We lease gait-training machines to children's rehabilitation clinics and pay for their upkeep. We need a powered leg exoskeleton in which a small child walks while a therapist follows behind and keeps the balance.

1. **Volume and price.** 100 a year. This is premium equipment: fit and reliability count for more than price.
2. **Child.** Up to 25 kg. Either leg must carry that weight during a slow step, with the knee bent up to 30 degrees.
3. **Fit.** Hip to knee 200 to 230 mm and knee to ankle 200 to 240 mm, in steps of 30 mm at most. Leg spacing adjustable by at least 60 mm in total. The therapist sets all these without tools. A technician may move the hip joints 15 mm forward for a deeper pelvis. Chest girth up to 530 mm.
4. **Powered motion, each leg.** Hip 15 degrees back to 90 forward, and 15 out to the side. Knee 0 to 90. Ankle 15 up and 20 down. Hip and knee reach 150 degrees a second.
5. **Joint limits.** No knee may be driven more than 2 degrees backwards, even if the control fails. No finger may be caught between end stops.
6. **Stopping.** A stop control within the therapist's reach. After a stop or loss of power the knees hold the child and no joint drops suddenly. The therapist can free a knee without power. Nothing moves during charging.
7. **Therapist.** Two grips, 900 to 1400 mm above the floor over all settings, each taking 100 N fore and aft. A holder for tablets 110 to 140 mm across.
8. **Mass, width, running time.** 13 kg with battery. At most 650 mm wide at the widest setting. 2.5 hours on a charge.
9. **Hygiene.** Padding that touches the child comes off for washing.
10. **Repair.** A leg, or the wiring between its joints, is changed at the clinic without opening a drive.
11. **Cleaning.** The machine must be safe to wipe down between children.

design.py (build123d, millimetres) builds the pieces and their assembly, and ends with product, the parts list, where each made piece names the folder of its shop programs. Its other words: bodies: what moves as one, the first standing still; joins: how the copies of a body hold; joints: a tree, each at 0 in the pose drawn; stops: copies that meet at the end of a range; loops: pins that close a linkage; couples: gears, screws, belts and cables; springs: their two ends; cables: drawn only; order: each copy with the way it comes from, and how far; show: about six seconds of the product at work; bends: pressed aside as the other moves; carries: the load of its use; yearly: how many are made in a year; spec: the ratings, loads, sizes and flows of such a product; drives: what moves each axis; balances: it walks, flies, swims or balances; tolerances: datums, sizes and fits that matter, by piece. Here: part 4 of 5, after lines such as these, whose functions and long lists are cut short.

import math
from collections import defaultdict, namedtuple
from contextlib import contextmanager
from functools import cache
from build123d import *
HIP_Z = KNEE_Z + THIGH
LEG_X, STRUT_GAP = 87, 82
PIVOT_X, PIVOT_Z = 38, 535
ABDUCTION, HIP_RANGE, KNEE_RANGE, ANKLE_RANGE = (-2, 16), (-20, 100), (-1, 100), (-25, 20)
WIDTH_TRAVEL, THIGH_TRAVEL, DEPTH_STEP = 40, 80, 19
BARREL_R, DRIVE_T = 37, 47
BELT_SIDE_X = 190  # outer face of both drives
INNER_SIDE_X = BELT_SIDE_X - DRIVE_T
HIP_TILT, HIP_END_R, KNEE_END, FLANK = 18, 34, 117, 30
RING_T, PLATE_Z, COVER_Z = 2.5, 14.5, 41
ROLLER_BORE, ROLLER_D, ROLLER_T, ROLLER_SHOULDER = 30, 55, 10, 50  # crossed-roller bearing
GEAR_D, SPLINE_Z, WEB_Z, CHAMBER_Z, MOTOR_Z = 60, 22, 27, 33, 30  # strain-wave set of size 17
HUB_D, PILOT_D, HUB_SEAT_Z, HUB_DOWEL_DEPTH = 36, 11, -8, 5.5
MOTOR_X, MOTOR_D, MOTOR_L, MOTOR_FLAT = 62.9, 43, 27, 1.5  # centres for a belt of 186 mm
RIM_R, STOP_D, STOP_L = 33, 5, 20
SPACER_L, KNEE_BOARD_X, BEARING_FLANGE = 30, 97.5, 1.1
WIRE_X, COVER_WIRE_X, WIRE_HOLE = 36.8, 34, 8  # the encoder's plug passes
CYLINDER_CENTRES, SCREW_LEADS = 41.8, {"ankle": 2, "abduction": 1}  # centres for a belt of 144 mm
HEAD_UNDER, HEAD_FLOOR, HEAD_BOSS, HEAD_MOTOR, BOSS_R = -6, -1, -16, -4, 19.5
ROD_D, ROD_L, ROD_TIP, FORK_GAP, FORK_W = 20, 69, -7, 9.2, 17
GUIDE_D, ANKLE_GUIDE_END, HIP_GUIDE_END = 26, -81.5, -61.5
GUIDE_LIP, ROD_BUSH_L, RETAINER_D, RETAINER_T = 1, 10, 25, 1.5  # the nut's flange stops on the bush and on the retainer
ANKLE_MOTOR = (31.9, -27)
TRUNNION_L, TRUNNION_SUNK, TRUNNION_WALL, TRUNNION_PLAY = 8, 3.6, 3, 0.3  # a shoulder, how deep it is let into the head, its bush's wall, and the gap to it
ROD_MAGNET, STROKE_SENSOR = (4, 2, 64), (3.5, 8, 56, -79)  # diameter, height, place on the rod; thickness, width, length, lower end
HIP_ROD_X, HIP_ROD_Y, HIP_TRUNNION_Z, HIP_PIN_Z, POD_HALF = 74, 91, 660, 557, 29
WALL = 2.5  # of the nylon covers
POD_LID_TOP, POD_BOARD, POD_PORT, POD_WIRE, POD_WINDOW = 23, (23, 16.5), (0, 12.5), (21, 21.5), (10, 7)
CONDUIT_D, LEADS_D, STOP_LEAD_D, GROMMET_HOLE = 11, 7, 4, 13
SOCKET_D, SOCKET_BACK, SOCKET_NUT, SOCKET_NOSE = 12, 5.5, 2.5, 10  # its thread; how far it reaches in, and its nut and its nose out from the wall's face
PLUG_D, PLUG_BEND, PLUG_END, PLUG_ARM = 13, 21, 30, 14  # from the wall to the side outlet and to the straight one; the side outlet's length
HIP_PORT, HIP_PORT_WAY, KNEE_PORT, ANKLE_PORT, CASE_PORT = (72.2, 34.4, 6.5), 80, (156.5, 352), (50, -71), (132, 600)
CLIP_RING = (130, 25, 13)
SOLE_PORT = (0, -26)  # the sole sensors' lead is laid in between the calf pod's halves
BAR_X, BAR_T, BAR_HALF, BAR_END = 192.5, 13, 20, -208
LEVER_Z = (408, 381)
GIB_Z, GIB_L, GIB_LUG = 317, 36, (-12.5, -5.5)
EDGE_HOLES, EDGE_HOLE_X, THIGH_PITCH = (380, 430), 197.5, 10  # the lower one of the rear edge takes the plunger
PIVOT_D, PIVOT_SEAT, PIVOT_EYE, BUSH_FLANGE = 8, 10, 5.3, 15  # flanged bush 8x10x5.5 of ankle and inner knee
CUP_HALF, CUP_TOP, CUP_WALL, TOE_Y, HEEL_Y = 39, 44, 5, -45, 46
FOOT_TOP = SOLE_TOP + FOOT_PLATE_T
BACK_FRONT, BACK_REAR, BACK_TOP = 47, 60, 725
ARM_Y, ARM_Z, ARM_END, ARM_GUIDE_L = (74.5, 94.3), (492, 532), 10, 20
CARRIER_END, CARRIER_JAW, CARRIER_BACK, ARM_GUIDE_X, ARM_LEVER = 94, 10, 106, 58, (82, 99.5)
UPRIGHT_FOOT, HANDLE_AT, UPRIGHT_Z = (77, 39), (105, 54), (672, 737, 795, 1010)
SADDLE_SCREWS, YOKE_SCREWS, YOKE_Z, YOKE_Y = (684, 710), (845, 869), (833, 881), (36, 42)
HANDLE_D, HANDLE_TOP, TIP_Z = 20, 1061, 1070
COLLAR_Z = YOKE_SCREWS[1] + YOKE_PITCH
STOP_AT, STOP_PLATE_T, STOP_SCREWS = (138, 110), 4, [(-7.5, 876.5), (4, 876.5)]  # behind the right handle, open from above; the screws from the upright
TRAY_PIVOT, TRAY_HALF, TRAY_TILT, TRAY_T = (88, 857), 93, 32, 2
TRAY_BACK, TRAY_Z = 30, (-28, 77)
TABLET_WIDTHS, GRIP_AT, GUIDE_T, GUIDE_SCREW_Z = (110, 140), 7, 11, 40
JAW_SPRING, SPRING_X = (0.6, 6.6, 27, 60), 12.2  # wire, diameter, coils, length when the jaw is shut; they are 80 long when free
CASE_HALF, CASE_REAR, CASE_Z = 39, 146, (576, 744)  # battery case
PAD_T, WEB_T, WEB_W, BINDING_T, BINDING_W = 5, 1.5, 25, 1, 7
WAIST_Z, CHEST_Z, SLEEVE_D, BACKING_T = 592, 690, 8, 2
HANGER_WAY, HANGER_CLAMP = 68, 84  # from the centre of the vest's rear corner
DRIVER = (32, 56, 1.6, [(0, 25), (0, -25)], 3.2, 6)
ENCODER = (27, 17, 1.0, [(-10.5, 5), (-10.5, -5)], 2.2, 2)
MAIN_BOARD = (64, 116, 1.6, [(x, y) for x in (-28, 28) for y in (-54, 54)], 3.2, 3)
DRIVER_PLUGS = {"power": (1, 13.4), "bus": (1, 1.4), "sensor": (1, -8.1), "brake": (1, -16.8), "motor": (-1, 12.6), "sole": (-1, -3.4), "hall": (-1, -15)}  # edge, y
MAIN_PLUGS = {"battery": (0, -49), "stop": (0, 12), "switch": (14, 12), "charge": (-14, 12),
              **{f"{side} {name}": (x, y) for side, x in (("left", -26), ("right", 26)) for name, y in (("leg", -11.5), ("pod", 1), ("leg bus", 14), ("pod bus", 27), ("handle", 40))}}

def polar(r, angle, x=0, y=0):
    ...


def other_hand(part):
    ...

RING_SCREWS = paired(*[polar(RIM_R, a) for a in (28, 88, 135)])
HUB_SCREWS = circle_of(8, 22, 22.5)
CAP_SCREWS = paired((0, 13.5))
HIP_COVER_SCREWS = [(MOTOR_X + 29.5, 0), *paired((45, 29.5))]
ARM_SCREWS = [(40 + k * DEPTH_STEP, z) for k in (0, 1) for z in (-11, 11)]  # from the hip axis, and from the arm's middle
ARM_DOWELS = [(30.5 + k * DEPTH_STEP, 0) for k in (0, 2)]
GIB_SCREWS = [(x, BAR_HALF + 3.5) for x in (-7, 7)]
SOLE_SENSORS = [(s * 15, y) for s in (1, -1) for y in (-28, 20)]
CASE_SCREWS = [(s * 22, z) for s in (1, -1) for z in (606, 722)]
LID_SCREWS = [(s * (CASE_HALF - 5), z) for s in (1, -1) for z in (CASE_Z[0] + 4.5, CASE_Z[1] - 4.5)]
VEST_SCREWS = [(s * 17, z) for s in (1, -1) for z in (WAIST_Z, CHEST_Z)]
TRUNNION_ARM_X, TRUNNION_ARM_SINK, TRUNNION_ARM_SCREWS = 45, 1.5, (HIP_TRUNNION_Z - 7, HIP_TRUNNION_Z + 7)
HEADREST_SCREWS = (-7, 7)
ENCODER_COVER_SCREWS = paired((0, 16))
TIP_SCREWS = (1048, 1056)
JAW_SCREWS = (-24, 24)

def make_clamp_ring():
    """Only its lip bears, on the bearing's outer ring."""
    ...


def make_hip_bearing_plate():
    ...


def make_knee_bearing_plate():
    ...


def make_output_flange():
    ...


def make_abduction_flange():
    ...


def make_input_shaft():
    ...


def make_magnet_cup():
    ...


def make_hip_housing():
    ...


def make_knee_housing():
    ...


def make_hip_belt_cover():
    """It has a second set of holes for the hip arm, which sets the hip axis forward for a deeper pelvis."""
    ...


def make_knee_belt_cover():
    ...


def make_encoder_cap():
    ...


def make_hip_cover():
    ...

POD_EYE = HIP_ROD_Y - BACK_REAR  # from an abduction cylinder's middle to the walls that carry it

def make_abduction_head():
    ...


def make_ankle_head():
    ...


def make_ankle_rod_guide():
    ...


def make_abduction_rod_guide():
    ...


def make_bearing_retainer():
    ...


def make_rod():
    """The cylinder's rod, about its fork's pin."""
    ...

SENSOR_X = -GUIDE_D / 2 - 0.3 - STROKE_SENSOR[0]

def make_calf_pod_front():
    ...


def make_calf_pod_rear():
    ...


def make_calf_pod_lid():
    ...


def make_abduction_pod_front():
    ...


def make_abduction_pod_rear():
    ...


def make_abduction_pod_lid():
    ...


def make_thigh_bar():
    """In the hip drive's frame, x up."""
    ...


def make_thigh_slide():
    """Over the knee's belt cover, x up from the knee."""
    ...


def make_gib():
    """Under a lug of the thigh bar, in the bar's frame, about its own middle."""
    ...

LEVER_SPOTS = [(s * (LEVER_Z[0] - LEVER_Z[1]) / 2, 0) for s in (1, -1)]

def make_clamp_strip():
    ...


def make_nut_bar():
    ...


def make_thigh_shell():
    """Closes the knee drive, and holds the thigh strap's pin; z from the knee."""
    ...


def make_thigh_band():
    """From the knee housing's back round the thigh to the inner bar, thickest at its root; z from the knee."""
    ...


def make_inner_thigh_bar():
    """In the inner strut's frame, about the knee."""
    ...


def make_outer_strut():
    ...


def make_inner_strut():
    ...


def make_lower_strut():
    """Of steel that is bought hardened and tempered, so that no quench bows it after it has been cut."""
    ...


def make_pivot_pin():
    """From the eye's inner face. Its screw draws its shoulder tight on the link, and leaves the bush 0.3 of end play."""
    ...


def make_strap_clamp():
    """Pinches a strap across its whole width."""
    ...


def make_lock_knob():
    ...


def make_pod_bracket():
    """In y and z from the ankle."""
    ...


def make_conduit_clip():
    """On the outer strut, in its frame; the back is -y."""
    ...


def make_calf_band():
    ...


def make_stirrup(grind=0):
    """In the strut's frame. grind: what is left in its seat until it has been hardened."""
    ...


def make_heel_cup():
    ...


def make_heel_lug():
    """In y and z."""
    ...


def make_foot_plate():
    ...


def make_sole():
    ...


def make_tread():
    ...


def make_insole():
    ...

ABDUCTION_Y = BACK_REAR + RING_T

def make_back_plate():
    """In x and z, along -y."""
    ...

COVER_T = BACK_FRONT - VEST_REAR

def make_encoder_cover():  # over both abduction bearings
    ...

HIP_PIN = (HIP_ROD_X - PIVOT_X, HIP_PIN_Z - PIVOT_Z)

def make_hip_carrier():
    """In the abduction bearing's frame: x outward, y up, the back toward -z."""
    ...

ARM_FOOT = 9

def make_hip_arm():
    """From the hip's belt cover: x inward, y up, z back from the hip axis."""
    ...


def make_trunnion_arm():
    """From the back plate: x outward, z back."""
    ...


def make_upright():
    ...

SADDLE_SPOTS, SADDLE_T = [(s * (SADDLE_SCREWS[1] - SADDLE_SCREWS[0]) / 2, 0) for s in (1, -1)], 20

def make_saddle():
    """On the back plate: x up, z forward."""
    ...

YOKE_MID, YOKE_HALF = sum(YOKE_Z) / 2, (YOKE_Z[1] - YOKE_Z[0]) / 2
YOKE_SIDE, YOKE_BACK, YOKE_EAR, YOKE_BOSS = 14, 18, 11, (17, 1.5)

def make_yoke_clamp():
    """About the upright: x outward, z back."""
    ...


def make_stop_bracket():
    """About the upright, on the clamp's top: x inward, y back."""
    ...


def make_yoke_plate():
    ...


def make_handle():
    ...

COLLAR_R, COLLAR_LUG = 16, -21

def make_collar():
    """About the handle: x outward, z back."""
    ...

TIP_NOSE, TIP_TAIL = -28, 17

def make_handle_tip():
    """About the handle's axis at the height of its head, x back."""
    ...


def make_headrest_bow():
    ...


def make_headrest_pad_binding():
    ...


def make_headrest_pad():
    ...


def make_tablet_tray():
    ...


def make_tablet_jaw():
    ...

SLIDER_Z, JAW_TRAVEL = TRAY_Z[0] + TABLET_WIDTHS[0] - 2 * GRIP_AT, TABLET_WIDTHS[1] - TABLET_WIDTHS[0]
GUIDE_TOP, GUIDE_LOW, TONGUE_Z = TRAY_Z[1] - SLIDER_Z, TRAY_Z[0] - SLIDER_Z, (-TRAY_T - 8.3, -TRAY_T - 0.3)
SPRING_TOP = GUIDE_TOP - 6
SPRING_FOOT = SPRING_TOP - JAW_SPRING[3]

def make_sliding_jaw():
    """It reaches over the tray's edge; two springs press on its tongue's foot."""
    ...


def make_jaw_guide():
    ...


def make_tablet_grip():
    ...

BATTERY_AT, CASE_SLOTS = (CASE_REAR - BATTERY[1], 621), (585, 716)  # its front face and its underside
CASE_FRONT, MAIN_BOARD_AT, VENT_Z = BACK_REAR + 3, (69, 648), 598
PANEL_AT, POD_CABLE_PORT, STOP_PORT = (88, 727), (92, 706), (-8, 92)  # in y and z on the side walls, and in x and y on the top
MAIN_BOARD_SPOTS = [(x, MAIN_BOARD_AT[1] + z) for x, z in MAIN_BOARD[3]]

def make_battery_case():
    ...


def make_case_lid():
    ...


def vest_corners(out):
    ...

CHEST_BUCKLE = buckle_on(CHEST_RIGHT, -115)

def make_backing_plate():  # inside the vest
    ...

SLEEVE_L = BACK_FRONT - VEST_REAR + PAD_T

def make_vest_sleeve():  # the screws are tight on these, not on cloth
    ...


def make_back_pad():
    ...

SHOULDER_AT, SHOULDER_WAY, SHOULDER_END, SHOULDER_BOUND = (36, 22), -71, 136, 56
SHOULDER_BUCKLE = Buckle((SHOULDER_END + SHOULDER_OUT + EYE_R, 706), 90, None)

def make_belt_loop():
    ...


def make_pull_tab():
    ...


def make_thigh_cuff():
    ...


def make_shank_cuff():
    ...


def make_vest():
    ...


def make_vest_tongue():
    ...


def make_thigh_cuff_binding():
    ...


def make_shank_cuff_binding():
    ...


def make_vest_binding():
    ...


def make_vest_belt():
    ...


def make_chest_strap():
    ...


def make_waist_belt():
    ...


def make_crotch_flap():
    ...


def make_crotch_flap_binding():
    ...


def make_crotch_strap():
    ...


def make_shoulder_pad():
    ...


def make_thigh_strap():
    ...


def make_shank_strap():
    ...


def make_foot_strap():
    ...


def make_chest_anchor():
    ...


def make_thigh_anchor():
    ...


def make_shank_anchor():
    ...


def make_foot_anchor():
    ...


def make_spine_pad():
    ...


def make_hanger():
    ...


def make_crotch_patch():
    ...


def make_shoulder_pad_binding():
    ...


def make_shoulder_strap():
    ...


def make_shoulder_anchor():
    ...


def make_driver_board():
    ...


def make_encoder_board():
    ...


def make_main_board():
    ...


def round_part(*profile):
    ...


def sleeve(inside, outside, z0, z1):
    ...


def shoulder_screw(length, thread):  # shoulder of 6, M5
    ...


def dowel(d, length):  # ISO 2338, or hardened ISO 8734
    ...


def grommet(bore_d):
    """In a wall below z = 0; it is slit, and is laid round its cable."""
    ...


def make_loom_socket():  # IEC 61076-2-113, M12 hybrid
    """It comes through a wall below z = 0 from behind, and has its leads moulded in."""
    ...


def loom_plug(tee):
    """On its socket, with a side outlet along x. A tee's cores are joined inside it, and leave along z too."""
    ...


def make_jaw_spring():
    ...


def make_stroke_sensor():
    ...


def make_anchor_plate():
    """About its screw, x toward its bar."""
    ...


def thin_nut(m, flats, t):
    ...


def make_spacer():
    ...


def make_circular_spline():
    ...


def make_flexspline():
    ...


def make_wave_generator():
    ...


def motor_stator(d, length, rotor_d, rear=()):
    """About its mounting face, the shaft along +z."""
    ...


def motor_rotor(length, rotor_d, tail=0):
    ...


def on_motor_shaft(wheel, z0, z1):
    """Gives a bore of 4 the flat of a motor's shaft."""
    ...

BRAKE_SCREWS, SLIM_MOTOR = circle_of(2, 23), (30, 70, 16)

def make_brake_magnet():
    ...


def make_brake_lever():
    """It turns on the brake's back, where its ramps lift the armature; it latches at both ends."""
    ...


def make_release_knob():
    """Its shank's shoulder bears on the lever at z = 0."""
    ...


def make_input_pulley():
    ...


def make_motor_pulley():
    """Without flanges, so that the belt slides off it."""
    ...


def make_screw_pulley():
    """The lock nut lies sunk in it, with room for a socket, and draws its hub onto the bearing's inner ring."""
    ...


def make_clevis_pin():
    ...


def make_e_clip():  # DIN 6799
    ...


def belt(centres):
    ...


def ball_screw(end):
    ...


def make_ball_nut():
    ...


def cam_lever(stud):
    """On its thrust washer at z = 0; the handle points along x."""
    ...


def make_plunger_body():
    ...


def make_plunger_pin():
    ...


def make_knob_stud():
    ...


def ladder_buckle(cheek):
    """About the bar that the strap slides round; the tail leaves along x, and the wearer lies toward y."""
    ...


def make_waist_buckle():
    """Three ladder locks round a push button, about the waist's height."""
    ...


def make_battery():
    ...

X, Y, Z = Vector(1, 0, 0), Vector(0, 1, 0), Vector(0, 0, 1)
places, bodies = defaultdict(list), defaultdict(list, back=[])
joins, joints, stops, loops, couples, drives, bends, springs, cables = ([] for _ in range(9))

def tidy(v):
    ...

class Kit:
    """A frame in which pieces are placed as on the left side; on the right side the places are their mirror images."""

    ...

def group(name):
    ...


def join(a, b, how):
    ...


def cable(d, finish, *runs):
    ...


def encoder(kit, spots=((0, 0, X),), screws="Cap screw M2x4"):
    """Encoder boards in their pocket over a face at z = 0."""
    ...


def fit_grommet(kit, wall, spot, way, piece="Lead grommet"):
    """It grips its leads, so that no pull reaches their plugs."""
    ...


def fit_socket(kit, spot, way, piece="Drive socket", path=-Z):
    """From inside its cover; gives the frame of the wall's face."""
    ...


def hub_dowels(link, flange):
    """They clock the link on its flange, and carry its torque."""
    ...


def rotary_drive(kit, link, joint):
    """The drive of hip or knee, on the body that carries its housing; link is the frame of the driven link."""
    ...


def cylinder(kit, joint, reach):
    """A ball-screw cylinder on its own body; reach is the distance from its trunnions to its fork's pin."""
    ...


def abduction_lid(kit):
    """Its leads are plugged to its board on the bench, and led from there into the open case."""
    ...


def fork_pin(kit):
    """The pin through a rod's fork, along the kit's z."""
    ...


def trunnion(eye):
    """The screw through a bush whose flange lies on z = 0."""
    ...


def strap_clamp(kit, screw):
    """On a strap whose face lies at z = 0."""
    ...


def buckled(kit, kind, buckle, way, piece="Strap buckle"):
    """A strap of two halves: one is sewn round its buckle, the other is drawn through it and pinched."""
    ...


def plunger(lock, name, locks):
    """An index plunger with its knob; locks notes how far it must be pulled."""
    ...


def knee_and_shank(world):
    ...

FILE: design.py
def leg(world):
    side, tilt = world.side, Vector(0, *polar(1, HIP_TILT))
    drive = Kit(side, "hip", (BELT_SIDE_X, 0, HIP_Z), tilt, -X)
    link = Kit(side, "thigh", (BELT_SIDE_X, 0, HIP_Z), Z, -X)
    rotary_drive(drive, link, "hip")
    over = drive.on(origin=(0, 0, DRIVE_T))
    with group(world.named("hip encoder")) as aside:
        over.put("Encoder cap", Z)
        drive.encoder, = encoder(over)
    over.step(aside, Z)
    over.screws("Flat screw M3x12", CAP_SCREWS, 8)
    with group(world.named("hip cover")) as aside:
        drive.put_handed("Hip cover", Z)
        drive.socket = fit_socket(drive, HIP_PORT, Vector(polar(1, HIP_PORT_WAY)))
    drive.step(aside, -Z)
    drive.screws("Cap screw M3x12", HIP_COVER_SCREWS, PLATE_Z - 6, -Z)
    arm_kit = Kit(side, "hip", (INNER_SIDE_X, 0, sum(ARM_Z) / 2), -X, Y)
    with group(world.named("hip arm")) as aside:
        arm = arm_kit.put("Hip arm", X)
        for y, z in ARM_DOWELS:
            join(arm_kit.put("Hard dowel 5x10", -X, (5, z, y), travel=20, up=-X), arm, "press")
    arm_kit.step(aside, X)
    arm_kit.on(x=Y, z=X).screws("Cap screw M5x14", [(z, y) for y, z in ARM_SCREWS], ARM_FOOT)
    link.put("Thigh bar", -Z)
    link.screws("Cap screw M3x16", HUB_SCREWS, HUB_SEAT_Z, -Z)

    with group(world.named("knee and shank")) as aside:
        slide, *kits = knee_and_shank(world)
        clamp = world.on("thigh", (BELT_SIDE_X, 0, sum(LEVER_Z) / 2), Z, X)
        clamp.put("Nut bar", X, (0, 0, 0.5), travel=110)
    world.step(aside, -Z, 210)
    for s in (1, -1):
        gib = link.on(origin=(GIB_Z - HIP_Z, 0, 0), x=X * s)
        name = gib.put("Gib", Y, x=X if side == "left" else -X)
        gib.screws("Button screw M3x12", GIB_SCREWS, GIB_LUG[0], -Z)
    locks = {}
    pin = plunger(world.on("thigh", (EDGE_HOLE_X, BAR_HALF, EDGE_HOLES[0]), Z, Y), "thigh lock", locks)
    for s, z in ((-1, EDGE_HOLES[0]), (-1, EDGE_HOLES[1]), (1, EDGE_HOLES[1])):  # they close the holes that this side doesn't use
        world.on("thigh").put("Set screw M6x5", Y * s, (EDGE_HOLE_X, s * (BAR_HALF - 0.5), z), up=Y * s)
    face = BAR_X + BAR_T - BELT_SIDE_X
    clamp.put("Clamp strip", Z, (0, 0, face))
    for spot, angle in zip(LEVER_SPOTS, (-135, -110)):
        clamp.put("Cam lever M5x18", Z, (*spot, face + 3), x=Vector(polar(1, angle)))
    clamp.joint("thigh length", "knee", -X, kind="slide", range=(0, THIGH_TRAVEL), after=locks, holds_by=[pin, slide], lifted=True)  # the plunger carries the weight; the levers clamp the play out
    for end in (0, THIGH_TRAVEL):
        clamp.stop("thigh length", end, slide, name)
    return arm, drive, *kits

def abduction(world):
    """The hip carrier on the back plate, and its cylinder."""
    side = world.side
    link = Kit(side, "carrier", (PIVOT_X, ABDUCTION_Y, PIVOT_Z), X, -Y)
    fixed = link.on("back")
    with group(world.named("abduction bearing")) as aside:
        flange = link.put("Abduction flange", Z)
        hub_dowels(link, flange)
        join(link.put("Magnet", Z, (0, 0, PLATE_Z + 0.4)), flange, "glue")
        fixed.unit("Crossed roller outer", "Crossed roller inner", "carrier", -Z)
    link.step(aside, -Z)
    fixed.put("Clamp ring", -Z)
    fixed.screws("Button screw M3x8", RING_SCREWS, 0, -Z)
    join(fixed.put("Stop pin", -Z, (RIM_R, 0, -6)), "Back plate-1", "press")
    with group(world.named("carrier")) as aside:
        carrier = link.put_handed("Hip carrier", Z)
        join(link.put("Lug bush", -Z, (*HIP_PIN, ABDUCTION_Y - HIP_ROD_Y - 4.5)), carrier, "press")
    link.step(aside, -Z)
    link.screws("Cap screw M3x16", HUB_SCREWS, HUB_SEAT_Z, -Z)
    front = world.on(z=-Y)
    eyes = [world.on(origin=(HIP_ROD_X, HIP_ROD_Y + s * (POD_EYE + TRUNNION_WALL), HIP_TRUNNION_Z), z=Y * s) for s in (1, -1)]
    with group(world.named("trunnion arm")) as aside:
        arm = world.on(origin=(TRUNNION_ARM_X, BACK_REAR, HIP_TRUNNION_Z), z=Y).put("Trunnion arm", Z)
        join(eyes[0].put("Trunnion bush", Z), arm, "press")
    world.step(aside, Y)
    front.screws("Cap screw M5x16", [(TRUNNION_ARM_X, z) for z in TRUNNION_ARM_SCREWS], 7 - BACK_REAR)
    join(eyes[1].put("Trunnion bush", Z), "Back plate-1", "press")
    pod = Kit(side, "abduction pod", (HIP_ROD_X, HIP_ROD_Y, HIP_TRUNNION_Z))
    with group(world.named("abduction cylinder")) as aside:
        motor = cylinder(pod, "abduction", HIP_TRUNNION_Z - HIP_PIN_Z)
    world.step(aside, X, 110)
    for eye in eyes:
        trunnion(eye.on("abduction pod"))
    fork_pin(world.on("abduction rod", (HIP_ROD_X, HIP_ROD_Y, HIP_PIN_Z), -X, Y))
    # 0.128 N m x 1.5 on a lead of 1 at an efficiency of 0.8 give 960 N, on a lever of 26 mm at least; the peak is 1330 N.
    # The controller limits the force on the standing leg, and holds a swinging leg to 28 N m.
    drives.append({"joint": world.joint("abduction", "carrier", -Y, (PIVOT_X, ABDUCTION_Y, PIVOT_Z), range=ABDUCTION), "by": motor, "rated": 25, "peak": 34, "speed": 60})
    world.joint("abduction pod", "abduction pod", Y, (HIP_ROD_X, HIP_ROD_Y, HIP_TRUNNION_Z), range=(-1, 7.5))
    loops.append({"between": [world.named("abduction rod"), world.named("carrier")], "at": tidy(world.point(HIP_ROD_X, HIP_ROD_Y, HIP_PIN_Z)), "axis": [0, 1, 0]})
    return carrier, pod


def tablet_jaws(tray):
    """The springs give 9 N on the narrowest tablet and 22 N on the widest."""
    lower, upper = [tray.on(origin=(0, TRAY_BACK + TRAY_T, z), x=X * -s, z=Y) for s, z in ((-1, TRAY_Z[0]), (1, SLIDER_Z))]
    upper.side = "tablet"
    slider = upper.on("jaw")
    jaws = [lower.put("Tablet jaw", Z), slider.put("Sliding jaw", Y, travel=80)]
    for kit, jaw in zip((lower, slider), jaws):
        join(kit.put("Tablet grip", -Y, (0, GRIP_AT + 3, 13.5), travel=25, up=-Y), jaw, "glue")
    for s in (1, -1):
        ends = [(s * SPRING_X, y, sum(TONGUE_Z) / 2) for y in (SPRING_TOP, SPRING_FOOT)]
        name = upper.put("Jaw spring", -Z, ends[0], travel=20, up=-Y)
        springs.append({"copy": name, "from": ["back", tidy(upper.point(*ends[0]))], "to": [upper.named("jaw"), tidy(upper.point(*ends[1]))]})
    guide = upper.put("Jaw guide", -Z, travel=30)
    lower.screws("Tapping screw 2.9x13", [(x, -7) for x in JAW_SCREWS], -TRAY_T - 3, -Z)
    upper.screws("Tapping screw 2.9x9.5", [(x, GUIDE_SCREW_Z - SLIDER_Z) for x in JAW_SCREWS], 0)
    upper.joint("jaw", "jaw", Y, kind="slide", range=(0, JAW_TRAVEL))
    for end in (0, JAW_TRAVEL):
        upper.stop("jaw", end, jaws[1], guide)


def upper_frame(sides):
    centre = sides[0]
    for world in sides:
        world.put_handed("Upright", -Y)
        saddle = world.on(origin=(UPRIGHT_FOOT[0], BACK_FRONT, sum(SADDLE_SCREWS) / 2), x=Z, z=-Y)
        saddle.put("Saddle", Z)
        saddle.screws("Button screw M5x30", SADDLE_SPOTS, SADDLE_T)
        clamp = world.on(origin=(*HANDLE_AT, YOKE_MID), z=Y)
        clamp.put("Yoke clamp", -Y, travel=130)
        clamp.put("Clamp screw, thread lock", X, (YOKE_SIDE, 0, 0), up=X)
    yoke = centre.on(origin=(0, YOKE_Y[1], YOKE_MID), z=-Y)
    yoke.put("Yoke plate", Z)
    yoke.screws("Flat screw M4x35", [(s * HANDLE_AT[0], z - YOKE_MID) for s in (1, -1) for z in YOKE_SCREWS], YOKE_Y[1] - YOKE_Y[0])
    bow = centre.put("Headrest bow", -Y, (0, 0, YOKE_MID))
    yoke.screws("Short screw, thread lock", [(x, 0) for x in HEADREST_SCREWS], YOKE_Y[1] - YOKE_Y[0] + 3)
    join(cushion := centre.put("Headrest pad", -Y, (0, 0, YOKE_MID)), bow, "glue")  # hook-and-loop, so that it comes off for washing
    join(centre.put("Headrest pad binding", "tied", (0, 0, YOKE_MID)), cushion, "glue")  # the tape is bonded with heat
    for world in sides:
        world.put("Handle", Z, (*HANDLE_AT, 0), travel=90)
        collar = world.on(origin=(*HANDLE_AT, COLLAR_Z), z=Y)
        collar.put("Collar", -Y, travel=190)
        collar.screws("Button screw M4x30", [(0, 0)], -COLLAR_R, -Z)
        collar.screws("Button screw M4x16", [(COLLAR_LUG, 0)], -8, -Z)
        tip = world.on(origin=(*HANDLE_AT, TIP_Z), x=Y)
        name = tip.put("Handle tip", Z)
        for s in (1, -1):
            tip.on(z=Y * s).screws("Tapping screw 2.2x4.5", [(0, s * (TIP_Z - z)) for z in TIP_SCREWS], 11.8)
        join(tip.put("Handle button", -X, (TIP_NOSE, 0, 0), up=-X), name, "glue")
    tray = centre.on(origin=(0, *TRAY_PIVOT), z=Vector(0, *polar(1, 90 + TRAY_TILT)))
    with group("tablet tray") as aside:
        sheet = tray.put("Tablet tray", Y)
        for s in (1, -1):
            join(tray.put("Clinch nut M5", X * -s, (s * (TRAY_HALF - TRAY_T), 0, 0), travel=20, up=X * -s), sheet, "press")
        tablet_jaws(tray)
    tray.step(aside, Y)
    for world in sides:
        world.put("Tray knob", X, (TRAY_HALF + YOKE_EAR, *TRAY_PIVOT), up=X)
    with group("stop button") as aside:
        centre.put("Stop bracket", Z, (-HANDLE_AT[0], HANDLE_AT[1], YOKE_Z[1]))
        centre.put("Stop button", Z, (-STOP_AT[0], STOP_AT[1], YOKE_Z[1]))
        centre.put("Panel nut M16", -Z, (-STOP_AT[0], STOP_AT[1], YOKE_Z[1] - STOP_PLATE_T), up=-Z)
    centre.step(aside, Y)
    sides[1].on(z=-Y).screws("Cap screw M4x10", [(HANDLE_AT[0] + x, z) for x, z in STOP_SCREWS], -HANDLE_AT[1] - YOKE_BACK - 5, -Z)


def battery_case(sides):
    """With its board. It stays open until everything is plugged."""
    centre, rear = sides[0], sides[0].on(z=-Y)
    with group("battery case") as aside:
        case = centre.put("Battery case", Y)
        for world in sides:
            world.socket = fit_socket(world, (CASE_HALF, *CASE_PORT), X, "Case socket")
            fit_grommet(world, case, (CASE_HALF, *POD_CABLE_PORT), X)
        fit_grommet(centre, case, (*STOP_PORT, CASE_Z[1]), Z, "Stop lead grommet")
        centre.put("Charge socket", X, (CASE_HALF, *PANEL_AT), up=X)
        centre.put("Panel nut M8", -X, (CASE_HALF - WALL, *PANEL_AT), travel=20, up=-X)
    centre.step(aside, Y, 110)
    rear.screws("Button screw M4x10", CASE_SCREWS, -CASE_FRONT, -Z, 110)
    centre.put("Main board", Y, (0, *MAIN_BOARD_AT), travel=110, up=Y, x=-X)
    rear.screws("Tapping screw 2.9x6.5", MAIN_BOARD_SPOTS, -MAIN_BOARD_AT[0] - MAIN_BOARD[2], -Z, 110)
    join(centre.put("Power switch", -X, (-CASE_HALF, *PANEL_AT), travel=30, up=-X), case, "press")  # its own clips snap behind the wall


def close_case(centre):
    centre.put("Battery", Y, (0, *BATTERY_AT))
    with group("case lid") as aside:
        lid = centre.put("Case lid", Y)
        join(centre.put("Vent membrane", -Y, (0, CASE_REAR, VENT_Z), travel=20, up=-Y), lid, "glue")
    centre.step(aside, Y)
    centre.on(z=-Y).screws("Tapping screw 2.9x13", LID_SCREWS, -CASE_REAR - WALL, -Z)


def harness(sides):
    centre = sides[0]
    front, along = centre.on(z=-Y), centre.on(x=Y, z=X)
    join(back_pad := front.put("Back pad", Z, (0, 0, -BACK_FRONT)), "Back plate-1", "glue")
    with group("vest") as aside:
        vest = centre.put("Vest", Z)
        join(centre.put("Vest binding", "tied"), vest, "sew")
        join(centre.put("Vest tongue", "tied"), vest, "sew")
        join(chest := centre.put("Vest belt", "tied", (0, 0, CHEST_Z)), vest, "sew")
        centre.put("Waist buckle", -Y, (0, 0, WAIST_Z))
        join(waist := centre.put("Waist belt", "threaded", (0, 0, WAIST_Z)), vest, "sew")
    centre.step(aside, -Y)
    for belt in (chest, waist):
        join(belt, back_pad, "glue")  # hook-and-loop, which holds the vest while its screws go in
    with group("backing plate") as aside:
        backing = front.put("Backing plate", Z, (0, 0, SLEEVE_L - BACK_FRONT))
        sleeves = [front.lay("Vest sleeve", (x, z, -BACK_FRONT)) for x, z in VEST_SCREWS]
        front.step(sleeves, -Z, 20)
        for sleeve in sleeves:
            join(sleeve, backing, "glue")  # so that none is lost when the vest is washed
    front.step(aside, Z, 20)
    front.screws("Button screw M4x25", VEST_SCREWS, SLEEVE_L + BACKING_T - BACK_FRONT)
    join(centre.put("Spine pad", -Y, travel=20), backing, "glue")  # hook-and-loop
    for half in buckled(centre.on(origin=(0, 0, CHEST_Z + 12)), "chest", CHEST_BUCKLE, -Y):
        join(half, chest, "sew")
    join(flap := along.put("Crotch flap", "tied"), vest, "sew")
    join(binding := along.put("Crotch flap binding", "tied"), flap, "sew")
    # when the child sits, its thighs fold the flap's soft edges in
    bends.extend([edge, name] for edge in (flap, binding) for world in sides for name in bodies[world.named("knee")] if name.startswith(("Thigh band", "Inner thigh bar")))
    join(strap := along.put("Crotch strap", "threaded"), flap, "sew")
    join(along.put("Crotch patch", "tied"), strap, "sew")
    for world in sides:
        way = Vector(polar(1, SHOULDER_WAY))
        shoulder = world.on(origin=(*SHOULDER_AT, 0), x=way, z=way.cross(Z))
        join(cushion := shoulder.put("Shoulder pad", "tied", even="z"), vest, "sew")
        join(binding := shoulder.put("Shoulder pad binding", "tied", even="z"), cushion, "sew")
        strap, anchor = buckled(shoulder, "shoulder", SHOULDER_BUCKLE, X, "Shoulder buckle")
        join(strap, binding, "sew")
        join(anchor, chest, "sew")
        way = Vector(polar(1, HANGER_WAY))
        hanger = world.on(origin=(*vest_corners(0)[1][:2], 0), x=way, z=way.cross(Z))
        join(hanger.put("Hanger", "tied", even="z"), chest, "sew")
        strap_clamp(hanger.on(origin=(HANGER_CLAMP, BACK_TOP + WEB_T, 0), x=Z, z=Y), "Button screw M4x10")


def build():
    sides = [Kit(side, "back") for side in ("left", "right")]
    centre = sides[0]
    centre.on(z=-Y).put("Back plate", Z)
    carriers = [abduction(world) for world in sides]
    battery_case(sides)
    for _, pod in carriers:
        abduction_lid(pod)
    cover = centre.on(origin=(0, BACK_FRONT, PIVOT_Z), z=-Y)
    with group("abduction encoders") as aside:
        cover.put("Encoder cover", Z)
        encoders = encoder(cover, [(s * PIVOT_X, 0, X * -s) for s in (1, -1)], "Cap screw M2x3")
    cover.step(aside, Z)
    cover.screws("Flat screw M3x16", ENCODER_COVER_SCREWS, COVER_T)
    upper_frame(sides)
    for world, (carrier, hip_pod_kit), board in zip(sides, carriers, encoders):
        hip_pod_kit.encoder = board
        with group(world.named("leg")) as aside:
            arm, *kits = leg(world)
        world.step(aside, X, 110)
        clamp = world.on("carrier")
        guide = clamp.put("Arm guide screw", Y, (ARM_GUIDE_X, ARM_Y[0] + ARM_GUIDE_L, sum(ARM_Z) / 2), up=Y)
        clamp.put("Cam lever M5x60", -Z, (*ARM_LEVER, ARM_Z[0] - CARRIER_JAW), up=-Z)
        clamp.joint("hip width", "hip", X, (ARM_GUIDE_X, sum(ARM_Y) / 2, sum(ARM_Z) / 2), "slide", range=(0, WIDTH_TRAVEL), holds_by=[arm, carrier])  # the lever draws the carrier's jaws onto the arm
        for end in (0, WIDTH_TRAVEL):
            clamp.stop("hip width", end, arm, guide)
        wiring(world, hip_pod_kit, *kits)
    case_wiring(centre)
    close_case(centre)
    harness(sides)


# ======================================================================== Wiring
BLUE, SHEATH, RED = "#8fc3e6 plastic", "black rubber", "red rubber"
POLES = ((1, RED), (-1, SHEATH))
FLAT_LEAD, THIN_LEAD, LEG_LEAD, BATTERY_LEAD = 1.6, 2, 2.5, 4.5  # cores of 0.5 mm2 side by side; thin ones, twisted; a core of 1.5 mm2; one of 4 mm2
TURN = 6.2  # of a lead's bend into a plug


def on_copy(copy, *spots):
    """Points of a cable in a copy's own frame."""
    piece, number = copy.rsplit("-", 1)
    frame, body = Plane(places[piece][int(number) - 1]), next(name for name, members in bodies.items() if copy in members)
    return [[body, tidy(frame.from_local_coords(Vector(p[:3]))), tidy(frame.from_local_coords(p[3]) - frame.origin)] for p in spots]


def backward(run):
    return [[body, point, tidy(-Vector(way))] for body, point, way in reversed(run)]


def driver_plug(kit, name, comes=None, pole=0):
    """comes: the lead's direction in the board's frame, as on the left side, before it turns into the plug; pole: 1 for the power plug's plus end."""
    (edge, y), hand = DRIVER_PLUGS[name], -1 if kit.side == "right" else 1
    mouth = Vector(edge * DRIVER[0] / 2, y - 2 * pole, DRIVER[2] + 1.5)
    way = comes and Vector(comes.X, hand * comes.Y, comes.Z)
    before = [] if not comes else [(*(mouth + (X * edge - way) * TURN), way)]
    return on_copy(kit.driver, *before, (*mouth, X * -edge), (*(mouth - X * 2 * edge), X * -edge))


def round_edge(kit, name, pole=0):
    """From behind a board round its edge, and into a plug."""
    (edge, y), z = DRIVER_PLUGS[name], DRIVER[2] + 1.5 - 2 * TURN
    return on_copy(kit.driver, *[(edge * x, y - 2 * pole, z, X * edge) for x in (DRIVER[0] / 2 - 3, DRIVER[0] / 2)]) + driver_plug(kit, name, Z, pole)


def encoder_plug(kit):
    return on_copy(kit.encoder, (ENCODER[0] / 2 - 2, 0, ENCODER[2] + 1.5, X))


def main_plug(name, pole=0):
    """The plug's middle, or the pin that lies so many half pitches toward its plus end, up to the top of the plug as it is mated."""
    x, y = MAIN_PLUGS[name]
    pitch, height = (7.2, 29) if name == "battery" else (5, 20) if name.endswith("leg") else (2.5, 12)
    spot = (x, y + pitch / 2 * pole * (1 if name == "battery" else -1)) if name == "battery" or abs(x) > 20 else (x + pitch / 2 * pole * (1 if x < 0 else -1), y)
    return on_copy("Main board-1", (*spot, MAIN_BOARD[2] + 2, Z), (*spot, MAIN_BOARD[2] + height, Z))


def pigtails(socket):
    """A socket's three leads: the plug that each goes to, its pole, diameter and colour, and where it starts."""
    kinds = [("power", pole, FLAT_LEAD, finish) for pole, finish in POLES] + [("bus", 0, THIN_LEAD, SHEATH)]
    return [(name, pole, d, finish, socket.through((2 * pole, 0, -SOCKET_BACK, -Z))) for name, pole, d, finish in kinds]


def loom_end(socket, piece, side_way):
    """A plug of the loom on its socket; gives its side outlet and its straight one."""
    plug = socket.on(x=side_way)
    plug.put(piece, Z, travel=30)
    return plug.through((PLUG_ARM, 0, PLUG_BEND, X)), plug.through((0, 0, PLUG_END, Z))


def drive_wiring(kit, knee):
    """Motor, Hall, encoder, brake and socket leads of a rotary drive."""
    hand = -1 if kit.side == "left" else 1  # the side on which its board has the motor's plug
    on_motor = lambda r, angle, z, way: (*polar(r, hand * angle, MOTOR_X), z, way)
    for name, d, side in (("motor", FLAT_LEAD, 1), ("hall", THIN_LEAD, -1)):
        if knee:
            start = kit.through(on_motor(17, side * 91, MOTOR_Z - MOTOR_L, X / 2 - Z)) + driver_plug(kit, name)
        else:
            start = kit.through(on_motor(MOTOR_D / 2, side * 134, 11, Vector(polar(1, hand * side * 175)))) + driver_plug(kit, name, Z)
        cable(d, SHEATH, start)
    bored = kit.through((22, 0, DRIVE_T - 1.5, X), (COVER_WIRE_X - 4, 0, DRIVE_T - 1.5, X), (COVER_WIRE_X, 0, COVER_Z + 1, -Z), (WIRE_X, 0, CHAMBER_Z, -Z), (WIRE_X, 0, MOTOR_Z, -Z),
                        (40.5, -hand * 4, 21, X / 4 - Y * hand * 1.25 - Z), (41.2, -hand * 7.5, 14, -Z))
    if knee:
        cable(THIN_LEAD, SHEATH, encoder_plug(kit), bored, kit.through(on_motor(23.5, -125, 5.5, Vector(polar(1, hand * -35))), on_motor(23.5, -60, 9, Vector(polar(1, hand * 30)))), round_edge(kit, "sensor"))
        cable(THIN_LEAD, SHEATH, kit.through(on_motor(15, -65, -2, Vector(polar(1, hand * -50))), (85, -hand * 20, 7, X + Z / 2)), round_edge(kit, "brake"))
    else:
        over = kit.through((41.2, -hand * 7.5, 1, -Z), (51, -hand * 9, -6.2, X), (68, -hand * 19, -5.8, X - Y * hand / 4), (78.9, -hand * 20.5, -3.4, X))
        cable(THIN_LEAD, SHEATH, encoder_plug(kit), bored, over, driver_plug(kit, "sensor", Y * -hand))
    # The socket's leads have the slack to be plugged while the cover is held 40 mm off; at the hip it lies round the motor.
    round_motor = lambda angle, z, sense: (*polar(23.4, angle, MOTOR_X), z, Vector(polar(1, angle + 90 * sense)))
    for name, pole, d, finish, start in pigtails(kit.socket):
        if knee:
            way = kit.through((55, -22.5, 12.5 + 2 * pole, X), (73, -23.5, 9.5, X + Y / 4)) + round_edge(kit, name, pole)
        else:
            plug = math.degrees(math.atan2(hand * (DRIVER_PLUGS[name][1] - 2 * pole), DRIVER[0] / 2 + TURN))
            out = [round_motor(angle, 26 + 2 * pole, -1) for angle in (25, 0, -30, -60)]
            back = [round_motor(angle, 12 - 2 * pole, 1) for angle in (-60, *[-30] * (plug > 0), plug - 20)]
            way = kit.through((*polar(23, 61, MOTOR_X), 12 + 2 * pole, Z + X * 0.75), *out, (*polar(23.4, -77 - 5 * pole, MOTOR_X), 19, -Z), *back) + driver_plug(kit, name, Z, pole)
        cable(d, finish, start, way)


def loom(world, hip, knee, strut, calf_pod):
    """Case to hip, hip to knee, knee to ankle: two cores of 1.5 mm2 and four thin ones in a conduit. It is joined in its tees, so no board carries another's current."""
    thigh = world.on("knee")
    at_case, _ = loom_end(world.socket, "Loom elbow", -Y)
    to_case, to_knee = loom_end(hip.socket, "Loom tee", X)
    to_hip, to_ankle = loom_end(knee.socket, "Loom tee", X)
    at_ankle, _ = loom_end(calf_pod.socket, "Loom elbow", Vector(polar(1, 15)))
    cable(CONDUIT_D, BLUE, at_case, world.through((76, 184, 564, X / 4 - Z)), world.on("hip").through((104, 132, 478, X - Y / 2 - Z)), backward(to_case))
    coil = thigh.through((178, 136, 342, Y - Z * 0.75), (156, 160, 310, -X - Z), (120, 128, 296, -X / 2 - Y + Z / 2), (102, 108, 368, Z), (132, 86, 404, X - Y))
    cable(CONDUIT_D, BLUE, to_knee, world.on("thigh").through((166, 104, 384, Y / 4 - Z)), coil, backward(to_hip))  # its coil opens when the longest thigh is lifted
    x, back, z = CLIP_RING
    clip = strut.through((x + 4, -back, z, -X), (x - 12, -back, z, -X))
    cable(CONDUIT_D, BLUE, to_ankle, thigh.through((152, 110, 312, -Z)), world.on("shank").through((142, 74, 272, -Y * 10 - Z), (152, 36, 240, -Y / 4 - Z)), clip,
          world.on("lower shank").through((150, 56, 134, Y - Z / 4)), backward(at_ankle))


def calf_pod_wiring(pod, foot_kit):
    """The motor's leads are about 100 mm long, and lie in a loop in the pod's empty corner."""
    for name, pole, d, finish, start in pigtails(pod.socket):
        under_motor = pod.through((48, -29.5, -75 + pole, Y - X - Z * 0.75), (37.5, -26.5 + 2 * pole, -77, -Y / 4 - X), (20, -38.5 + pole, -76.5, -Y / 4 - X), (2, -40, -78, -X))
        cable(d, finish, start, under_motor, driver_plug(pod, name, Y, pole))
    for name, d, off in (("motor", FLAT_LEAD, 0), ("hall", THIN_LEAD, 2.5)):
        loop = pod.through((*polar(SLIM_MOTOR[0] / 2, 75 - 8 * off, *ANKLE_MOTOR), -72, Y), (27 + off, -1 - off, -62, Z), (17, 9 + off, -32, Z), (21, 2, -21 + off, X / 4 - Y))
        cable(d, SHEATH, loop, driver_plug(pod, name, -Y))
    _, width, length, low = STROKE_SENSOR
    cable(1.5, SHEATH, pod.through((SENSOR_X + 2.5, -width / 2, low + length - 3, -Y), (-14, -22, -22, -Y), (-10, -38, -26, X / 2 - Y - Z)), driver_plug(pod, "sensor", -Y))
    notch = (0, HEEL_Y - CUP_WALL - 1, FOOT_TOP + 1.4, Y)
    for x, y in SOLE_SENSORS:
        cable(0.3, SHEATH, foot_kit.through((x, y + 7, FOOT_TOP + 0.15, Y), notch))
    floor = [(*SOLE_PORT, ANKLE_GUIDE_END + z, Z) for z in (-6, 3)]
    cable(THIN_LEAD, SHEATH, foot_kit.through(notch, (0, HEEL_Y + 3, FOOT_TOP + 1.4, Y), (8, HEEL_Y + 32, 40, Z)), pod.through(*floor, (5, -17.5, -66, X + Y * 1.25), (14.5, -9, -67.5, X + Y / 2)), driver_plug(pod, "sole", Y))


def wiring(world, hip_pod, hip, knee, strut, calf_pod):
    side = world.side
    drive_wiring(hip, False)
    drive_wiring(knee, True)
    calf_pod_wiring(calf_pod, world.on("foot", (LEG_X, 0, 0)))
    loom(world, hip, knee, strut, calf_pod)

    # the case's socket, under the battery and up to the board
    for name, pole, _, finish, start in pigtails(world.socket):
        x = 23 + 3 * pole
        way = world.through((23, 123, CASE_PORT[1] + 3 * pole, -Y), (x, 101.5, 618, Z)) + (world.through((22, 96, 650, Z)) if name == "bus" else [])
        cable(LEG_LEAD if pole else THIN_LEAD, finish, start, way, backward(main_plug(f"{side} leg" + " bus" * (name == "bus"), pole)))

    # abduction pod: power, bus, encoder and motor
    y, z = POD_CABLE_PORT
    from_encoder = encoder_plug(hip_pod) + world.through((10, 44.5, 548, Z), (9, 44.5, 563, Z), (5, 58, CASE_SLOTS[0], Y), (9, 74, CASE_SLOTS[0], Y), (12, 96, 608, Z), (14, 96, 692, Z))
    leads = [("power", pole, FLAT_LEAD, finish, 1.6, pole, main_plug(f"{side} pod", pole) + world.through((23 + pole, 95, 666, Z), (22 + pole, 95, 695, Z))) for pole, finish in POLES]
    leads += [("bus", 0, THIN_LEAD, SHEATH, -1.2, -1.2, main_plug(f"{side} pod bus") + world.through((24, 91, 694, Z))), ("sensor", 0, THIN_LEAD, SHEATH, -1.2, 1.2, from_encoder)]
    for name, pole, d, finish, off, rise, start in leads:
        over = world.through((CASE_HALF - 5, y + off, z + rise, X), (CASE_HALF + 1, y + off, z + rise, X), (48, 97.5 + off, 697, Y / 2 - Z), (45, 93 + off, 682, -Y / 2 - Z))
        inside = hip_pod.through(*[(x, POD_PORT[0] + off, POD_PORT[1] + 1 + rise, X) for x in (-21.5, -18)], (-10, 10.5, 9, -X / 4 + Y), (1, DRIVER[0] / 2 + TURN, POD_BOARD[1] - DRIVER[2] - 1.5, X))
        cable(d, finish, start, over, inside, driver_plug(hip_pod, name, Y, pole))
    for name, d, off in (("motor", FLAT_LEAD, 1), ("hall", THIN_LEAD, -1)):  # each runs on past its plug and back, so that the lid can be held off
        x, y = POD_WIRE[0] + 1.5 * off, -POD_WIRE[1]
        out = Vector(x - CYLINDER_CENTRES, y).normalized()
        start = hip_pod.through((CYLINDER_CENTRES + out.X * MOTOR_D / 2, out.Y * MOTOR_D / 2, -14, out), (x, y, HEAD_UNDER, Z), (x, y, HEAD_FLOOR, Z))
        slack = hip_pod.through((29, -22 + off, 6.5, X), (44.5, -23 + off, 0.5, X), (51, -22 + off, 7, Z), (44.5, -DRIVER[0] / 2 - TURN, POD_BOARD[1] - DRIVER[2] - 1.5, -X))
        cable(d, SHEATH, start, slack, driver_plug(hip_pod, name, -Y))

    # the handle's button, down the tubes past their cross screws; the loop under the tube is drawn up when the yoke is raised
    off_centre = 4.2
    tubes = [(HANDLE_AT[0] + off_centre, HANDLE_AT[1], z, -Z) for z in (HANDLE_TOP - 8, UPRIGHT_Z[3], UPRIGHT_Z[2] + 12)] + [(UPRIGHT_FOOT[0] + off_centre, UPRIGHT_FOOT[1], z, -Z) for z in (UPRIGHT_Z[1] - 12, UPRIGHT_Z[0])]
    behind_vest = [(62, 42, 620, -X), (48, 44, 650, Z), (30, 44.5, 690, Z), (22, 43.5, 712, -X), (4, 48, CASE_SLOTS[1], Y), (5, 66, CASE_SLOTS[1], Y), (16, 92, 700, -Z)]
    for pole, finish in POLES:
        way = [(HANDLE_AT[0] + pole, HANDLE_AT[1] + TIP_NOSE + 16, TIP_Z, Y), *[(x, y + 0.7 * pole, z, heading) for x, y, z, heading in tubes + behind_vest]]
        cable(1.2, finish, world.through(*way), backward(main_plug(f"{side} handle", pole)))


def case_wiring(centre):
    """The battery's two leads, the power switch's two, the charge socket's three, and the stop button's lead of four cores."""
    (y, z), (front, under) = PANEL_AT, BATTERY_AT
    for pole, finish in POLES:
        x, rear = 3 * pole, front + 34
        cable(BATTERY_LEAD, finish, centre.through((x, rear, under, -Z), (x, rear, 606 + 3 * pole, -Z), (x, 125, 591 + 3.5 * pole, -Y)), backward(main_plug("battery", pole)))
        cable(1.5, finish, centre.through((17 - CASE_HALF, y + 2.5 * pole, z, X), (pole - 14, 92, 714, -Z), (pole - 14, 92, 672, -Z)), backward(main_plug("switch", pole)))
    for pin, finish in ((2, RED), (0, SHEATH), (-2, SHEATH)):
        cable(1.5, finish, centre.through((CASE_HALF - 13, y + pin, z, -X), (17 - pin, 93, 712, -Z), (14 - pin, 92, 672, -Z)), backward(main_plug("charge", pin)))
    x, y = STOP_PORT  # it hangs in a loop, so that the yoke can be raised
    down = centre.through((-STOP_AT[0], STOP_AT[1], YOKE_Z[1] - 30, -Z), (-112, 104, 790, X / 2 - Z), (-62, 96, 742, X), (-28, y, 768, X + Z / 4), (x, y, CASE_Z[1] + 6, -Z), (x, y, CASE_Z[1] - 8, -Z), (-2, 96, 674, -Z))
    cable(STOP_LEAD_D, SHEATH, down, backward(main_plug("stop")))


def copies(name, piece):
    return [place * piece for place in places[name]]


if __name__ == "__main__":
    build()
    hip_carrier = make_hip_carrier()
    upright = make_upright()
    hip_belt_cover = make_hip_belt_cover()
    hip_cover = make_hip_cover()
    ankle_head = make_ankle_head()
    calf_pod_front = make_calf_pod_front()
    calf_pod_rear = make_calf_pod_rear()
    calf_pod_lid = make_calf_pod_lid()
    thigh_shell = make_thigh_shell()
    thigh_band = make_thigh_band()
    conduit_clip = make_conduit_clip()
    hip_bearing_plate = make_hip_bearing_plate()
    knee_bearing_plate = make_knee_bearing_plate()
    knee_housing = make_knee_housing()
    assembly = Compound(children=[
        *copies("Back plate", make_back_plate()),  # Back plate
        *copies("Encoder cover", make_encoder_cover()),  # Encoder cover
        *copies("Hip carrier left", hip_carrier),  # Hip carrier left
        *copies("Hip carrier right", other_hand(hip_carrier)),  # Hip carrier right
        *copies("Hip arm", make_hip_arm()),  # Hip arm
        *copies("Trunnion arm", make_trunnion_arm()),  # Trunnion arm
        *copies("Upright left", upright),  # Upright left
        *copies("Upright right", other_hand(upright)),  # Upright right
        *copies("Saddle", make_saddle()),  # Saddle
        *copies("Yoke clamp", make_yoke_clamp()),  # Yoke clamp
        *copies("Yoke plate", make_yoke_plate()),  # Yoke plate
        *copies("Stop bracket", make_stop_bracket()),  # Stop bracket
        *copies("Headrest bow", make_headrest_bow()),  # Headrest bow
        *copies("Headrest pad", make_headrest_pad()),  # Headrest pad
        *copies("Headrest pad binding", make_headrest_pad_binding()),  # Headrest pad binding
        *copies("Handle", make_handle()),  # Handle
        *copies("Collar", make_collar()),  # Collar
        *copies("Handle tip", make_handle_tip()),  # Handle tip
        *copies("Tablet tray", make_tablet_tray()),  # Tablet tray
        *copies("Tablet jaw", make_tablet_jaw()),  # Tablet jaw
        *copies("Sliding jaw", make_sliding_jaw()),  # Sliding jaw
        *copies("Jaw guide", make_jaw_guide()),  # Jaw guide
        *copies("Tablet grip", make_tablet_grip()),  # Tablet grip
        *copies("Battery case", make_battery_case()),  # Battery case
        *copies("Case lid", make_case_lid()),  # Case lid
        *copies("Clamp ring", make_clamp_ring()),  # Clamp ring
        *copies("Hip bearing plate left", hip_bearing_plate),  # Hip bearing plate left
        *copies("Hip bearing plate right", other_hand(hip_bearing_plate)),  # Hip bearing plate right
        *copies("Knee bearing plate left", knee_bearing_plate),  # Knee bearing plate left
        *copies("Knee bearing plate right", other_hand(knee_bearing_plate)),  # Knee bearing plate right
        *copies("Output flange", make_output_flange()),  # Output flange
        *copies("Abduction flange", make_abduction_flange()),  # Abduction flange
        *copies("Input shaft", make_input_shaft()),  # Input shaft
        *copies("Magnet cup", make_magnet_cup()),  # Magnet cup
        *copies("Hip housing", make_hip_housing()),  # Hip housing
        *copies("Knee housing left", knee_housing),  # Knee housing left
        *copies("Knee housing right", other_hand(knee_housing)),  # Knee housing right
        *copies("Hip belt cover left", hip_belt_cover),  # Hip belt cover left
        *copies("Hip belt cover right", other_hand(hip_belt_cover)),  # Hip belt cover right
        *copies("Knee belt cover", make_knee_belt_cover()),  # Knee belt cover
        *copies("Encoder cap", make_encoder_cap()),  # Encoder cap
        *copies("Hip cover left", hip_cover),  # Hip cover left
        *copies("Hip cover right", other_hand(hip_cover)),  # Hip cover right
        *copies("Abduction head", make_abduction_head()),  # Abduction head
        *copies("Ankle head left", ankle_head),  # Ankle head left
        *copies("Ankle head right", other_hand(ankle_head)),  # Ankle head right
        *copies("Ankle rod guide", make_ankle_rod_guide()),  # Ankle rod guide
        *copies("Abduction rod guide", make_abduction_rod_guide()),  # Abduction rod guide
        *copies("Bearing retainer", make_bearing_retainer()),  # Bearing retainer
        *copies("Rod", make_rod()),  # Rod
        *copies("Calf pod front left", calf_pod_front),  # Calf pod front left
        *copies("Calf pod front right", other_hand(calf_pod_front)),  # Calf pod front right
        *copies("Calf pod rear left", calf_pod_rear),  # Calf pod rear left
        *copies("Calf pod rear right", other_hand(calf_pod_rear)),  # Calf pod rear right
        *copies("Calf pod lid left", calf_pod_lid),  # Calf pod lid left
        *copies("Calf pod lid right", other_hand(calf_pod_lid)),  # Calf pod lid right
        *copies("Abduction pod front", make_abduction_pod_front()),  # Abduction pod front
        *copies("Abduction pod rear", make_abduction_pod_rear()),  # Abduction pod rear
        *copies("Abduction pod lid", make_abduction_pod_lid()),  # Abduction pod lid
        *copies("Thigh bar", make_thigh_bar()),  # Thigh bar
        *copies("Thigh slide", make_thigh_slide()),  # Thigh slide
        *copies("Gib", make_gib()),  # Gib
        *copies("Clamp strip", make_clamp_strip()),  # Clamp strip
        *copies("Nut bar", make_nut_bar()),  # Nut bar
        *copies("Thigh shell left", thigh_shell),  # Thigh shell left
        *copies("Thigh shell right", other_hand(thigh_shell)),  # Thigh shell right
        *copies("Thigh band left", thigh_band),  # Thigh band left
        *copies("Thigh band right", other_hand(thigh_band)),  # Thigh band right
        *copies("Inner thigh bar", make_inner_thigh_bar()),  # Inner thigh bar
        *copies("Outer strut", make_outer_strut()),  # Outer strut
        *copies("Inner strut", make_inner_strut()),  # Inner strut
        *copies("Lower strut", make_lower_strut()),  # Lower strut
        *copies("Pivot pin", make_pivot_pin()),  # Pivot pin
        *copies("Strap clamp", make_strap_clamp()),  # Strap clamp
        *copies("Lock knob", make_lock_knob()),  # Lock knob
        *copies("Pod bracket", make_pod_bracket()),  # Pod bracket
        *copies("Conduit clip left", conduit_clip),  # Conduit clip left
        *copies("Conduit clip right", other_hand(conduit_clip)),  # Conduit clip right
        *copies("Calf band", make_calf_band()),  # Calf band
        *copies("Stirrup", make_stirrup()),  # Stirrup
        *copies("Heel cup", make_heel_cup()),  # Heel cup
        *copies("Heel lug", make_heel_lug()),  # Heel lug
        *copies("Foot plate", make_foot_plate()),  # Foot plate
        *copies("Sole", make_sole()),  # Sole
        *copies("Tread", make_tread()),  # Tread
        *copies("Insole", make_insole()),  # Insole
        *copies("Vest", make_vest()),  # Vest
        *copies("Vest binding", make_vest_binding()),  # Vest binding
        *copies("Vest tongue", make_vest_tongue()),  # Vest tongue
        *copies("Vest belt", make_vest_belt()),  # Vest belt
        *copies("Waist belt", make_waist_belt()),  # Waist belt
        *copies("Chest strap", make_chest_strap()),  # Chest strap
        *copies("Chest anchor", make_chest_anchor()),  # Chest anchor
        *copies("Spine pad", make_spine_pad()),  # Spine pad
        *copies("Back pad", make_back_pad()),  # Back pad
        *copies("Backing plate", make_backing_plate()),  # Backing plate
        *copies("Vest sleeve", make_vest_sleeve()),  # Vest sleeve
        *copies("Crotch flap", make_crotch_flap()),  # Crotch flap
        *copies("Crotch flap binding", make_crotch_flap_binding()),  # Crotch flap binding
        *copies("Crotch strap", make_crotch_strap()),  # Crotch strap
        *copies("Crotch patch", make_crotch_patch()),  # Crotch patch
        *copies("Shoulder pad", make_shoulder_pad()),  # Shoulder pad
        *copies("Shoulder pad binding", make_shoulder_pad_binding()),  # Shoulder pad binding

        *copies("Shoulder strap", make_shoulder_strap()),  # Shoulder strap
        *copies("Shoulder anchor", make_shoulder_anchor()),  # Shoulder anchor
        *copies("Hanger", make_hanger()),  # Hanger
        *copies("Thigh cuff", make_thigh_cuff()),  # Thigh cuff
        *copies("Thigh cuff binding", make_thigh_cuff_binding()),  # Thigh cuff binding
        *copies("Shank cuff", make_shank_cuff()),  # Shank cuff
        *copies("Shank cuff binding", make_shank_cuff_binding()),  # Shank cuff binding
        *copies("Thigh strap", make_thigh_strap()),  # Thigh strap
        *copies("Shank strap", make_shank_strap()),  # Shank strap
        *copies("Foot strap", make_foot_strap()),  # Foot strap
        *copies("Thigh anchor", make_thigh_anchor()),  # Thigh anchor
        *copies("Shank anchor", make_shank_anchor()),  # Shank anchor
        *copies("Foot anchor", make_foot_anchor()),  # Foot anchor
        *copies("Belt loop", make_belt_loop()),  # Belt loop
        *copies("Pull tab", make_pull_tab()),  # Pull tab
        *copies("Driver board", make_driver_board()),  # Driver board
        *copies("Encoder board", make_encoder_board()),  # Encoder board
        *copies("Main board", make_main_board()),  # Main board
        *copies("Crossed roller outer", sleeve(41.4, ROLLER_D, RING_T, RING_T + ROLLER_T)),  # Crossed roller outer
        *copies("Crossed roller inner", sleeve(ROLLER_BORE, 41.2, RING_T, RING_T + ROLLER_T)),  # Crossed roller inner
        *copies("Circular spline", make_circular_spline()),  # Circular spline
        *copies("Flexspline", make_flexspline()),  # Flexspline
        *copies("Wave generator", make_wave_generator()),  # Wave generator
        *copies("Flat motor stator", motor_stator(MOTOR_D, MOTOR_L, 30)),  # Flat motor stator
        *copies("Flat motor rotor", motor_rotor(MOTOR_L, 30)),  # Flat motor rotor
        *copies("Braked motor stator", motor_stator(MOTOR_D, MOTOR_L, 30, BRAKE_SCREWS)),  # Braked motor stator
        *copies("Braked motor rotor", motor_rotor(MOTOR_L, 30, 4)),  # Braked motor rotor
        *copies("Ankle motor stator", motor_stator(*SLIM_MOTOR)),  # Ankle motor stator
        *copies("Ankle motor rotor", motor_rotor(*SLIM_MOTOR[1:])),  # Ankle motor rotor
        *copies("Brake magnet", make_brake_magnet()),  # Brake magnet
        *copies("Brake disc", on_motor_shaft(sleeve(4.03, 16.6, 0.3, 3.9), 0.3, 3.9)),  # Brake disc
        *copies("Brake lever", make_brake_lever()),  # Brake lever
        *copies("Release knob", make_release_knob()),  # Release knob
        *copies("Ankle ball screw", ball_screw(ANKLE_GUIDE_END)),  # Ankle ball screw
        *copies("Ankle ball nut", make_ball_nut()),  # Ankle ball nut
        *copies("Abduction ball screw", ball_screw(HIP_GUIDE_END)),  # Abduction ball screw
        *copies("Abduction ball nut", make_ball_nut()),  # Abduction ball nut
        *copies("Input pulley", make_input_pulley()),  # Input pulley
        *copies("Screw pulley", make_screw_pulley()),  # Screw pulley
        *copies("Motor pulley", make_motor_pulley()),  # Motor pulley
        *copies("Belt 186", belt(MOTOR_X)),  # Belt 186
        *copies("Belt 144", belt(CYLINDER_CENTRES)),  # Belt 144
        *copies("Bearing 688 outer", sleeve(11, 16, 0, 5)),  # Bearing 688 outer
        *copies("Bearing 688 inner", sleeve(8, 10.6, 0, 5)),  # Bearing 688 inner
        *copies("Screw bearing outer", sleeve(12.4, 19, 0, 12)),  # Screw bearing outer
        *copies("Screw bearing inner", sleeve(6, 12, 0, 12)),  # Screw bearing inner
        *copies("Flanged bearing outer", round_part((11, 0), (16, 0), (16, 5 - BEARING_FLANGE), (18, 5 - BEARING_FLANGE), (18, 5), (11, 5))),  # Flanged bearing outer
        *copies("Flanged bearing inner", sleeve(8, 10.6, 0, 5)),  # Flanged bearing inner
        *copies("Rod bush", sleeve(ROD_D + 0.02, 23.04, 0, ROD_BUSH_L)),  # Rod bush
        *copies("Lug bush", sleeve(6.03, 8.02, 0, 9)),  # Lug bush
        *copies("Pivot bush", round_part((PIVOT_D, -4.5), (PIVOT_SEAT + 0.03, -4.5), (PIVOT_SEAT + 0.03, 0), (BUSH_FLANGE, 0), (BUSH_FLANGE, 1), (PIVOT_D, 1))),  # Pivot bush
        *copies("Trunnion bush", round_part((6.02, -TRUNNION_WALL), (9.02, -TRUNNION_WALL), (9.02, 0), (18, 0), (18, 1), (6.02, 1))),  # Trunnion bush
        *copies("Trunnion screw", shoulder_screw(TRUNNION_L, 5)),  # Trunnion screw
        *copies("Arm guide screw", shoulder_screw(ARM_GUIDE_L, 8)),  # Arm guide screw
        *copies("Clevis pin", make_clevis_pin()),  # Clevis pin
        *copies("E-clip 5", make_e_clip()),  # E-clip 5
        *copies("Stop pin", dowel(STOP_D, STOP_L)),  # Stop pin
        *copies("Hard dowel 3x10", dowel(3, 10)),  # Hard dowel 3x10
        *copies("Hard dowel 5x10", dowel(5, 10)),  # Hard dowel 5x10
        *copies("Dowel 3x10", dowel(3, 10)),  # Dowel 3x10
        *copies("Encoder stem", dowel(3, 40)),  # Encoder stem
        *copies("Strap pin", dowel(3, 40)),  # Strap pin
        *copies("Magnet", round_part((0, 0), (6, 0), (6, 2.5), (0, 2.5))),  # Magnet
        *copies("Rod magnet", round_part((0, 0), (ROD_MAGNET[0], 0), ROD_MAGNET[:2], (0, ROD_MAGNET[1]))),  # Rod magnet
        *copies("Stroke sensor", make_stroke_sensor()),  # Stroke sensor
        *copies("Spacer", make_spacer()),  # Spacer
        *copies("Cam lever M5x18", cam_lever(18)),  # Cam lever M5x18
        *copies("Cam lever M5x60", cam_lever(60)),  # Cam lever M5x60
        *copies("Plunger body", make_plunger_body()),  # Plunger body
        *copies("Plunger pin", make_plunger_pin()),  # Plunger pin
        *copies("Tray knob", make_knob_stud()),  # Tray knob
        *copies("Jaw spring", make_jaw_spring()),  # Jaw spring
        *copies("Strap buckle", ladder_buckle(1.6)),  # Strap buckle
        *copies("Anchor plate", make_anchor_plate()),  # Anchor plate
        *copies("Stop lead grommet", grommet(STOP_LEAD_D)),  # Stop lead grommet
        *copies("Case socket", make_loom_socket()),  # Case socket
        *copies("Drive socket", make_loom_socket()),  # Drive socket
        *copies("Socket nut", thin_nut(SOCKET_D, 15, SOCKET_NUT)),  # Socket nut
        *copies("Loom elbow", loom_plug(tee=False)),  # Loom elbow
        *copies("Loom tee", loom_plug(tee=True)),  # Loom tee
        *copies("Lead grommet", grommet(LEADS_D)),  # Lead grommet
        *copies("Waist buckle", make_waist_buckle()),  # Waist buckle
        *copies("Shoulder buckle", ladder_buckle(3)),  # Shoulder buckle
        *copies("Sole sensor", round_part((0, 0), (15, 0), (15, 0.3), (0, 0.3))),  # Sole sensor
        *copies("Vent membrane", round_part((0, 0), (16, 0), (16, 0.3), (0, 0.3))),  # Vent membrane
        *copies("Battery", make_battery()),  # Battery
        *copies("Stop button", round_part((0, -30), (14.5, -30), (14.5, -10), (16, -10), (16, 0), (22, 0), (22, 5), (12, 5), (12, 10), (30, 10), (30, 20, 5), (0, 20))),  # Stop button
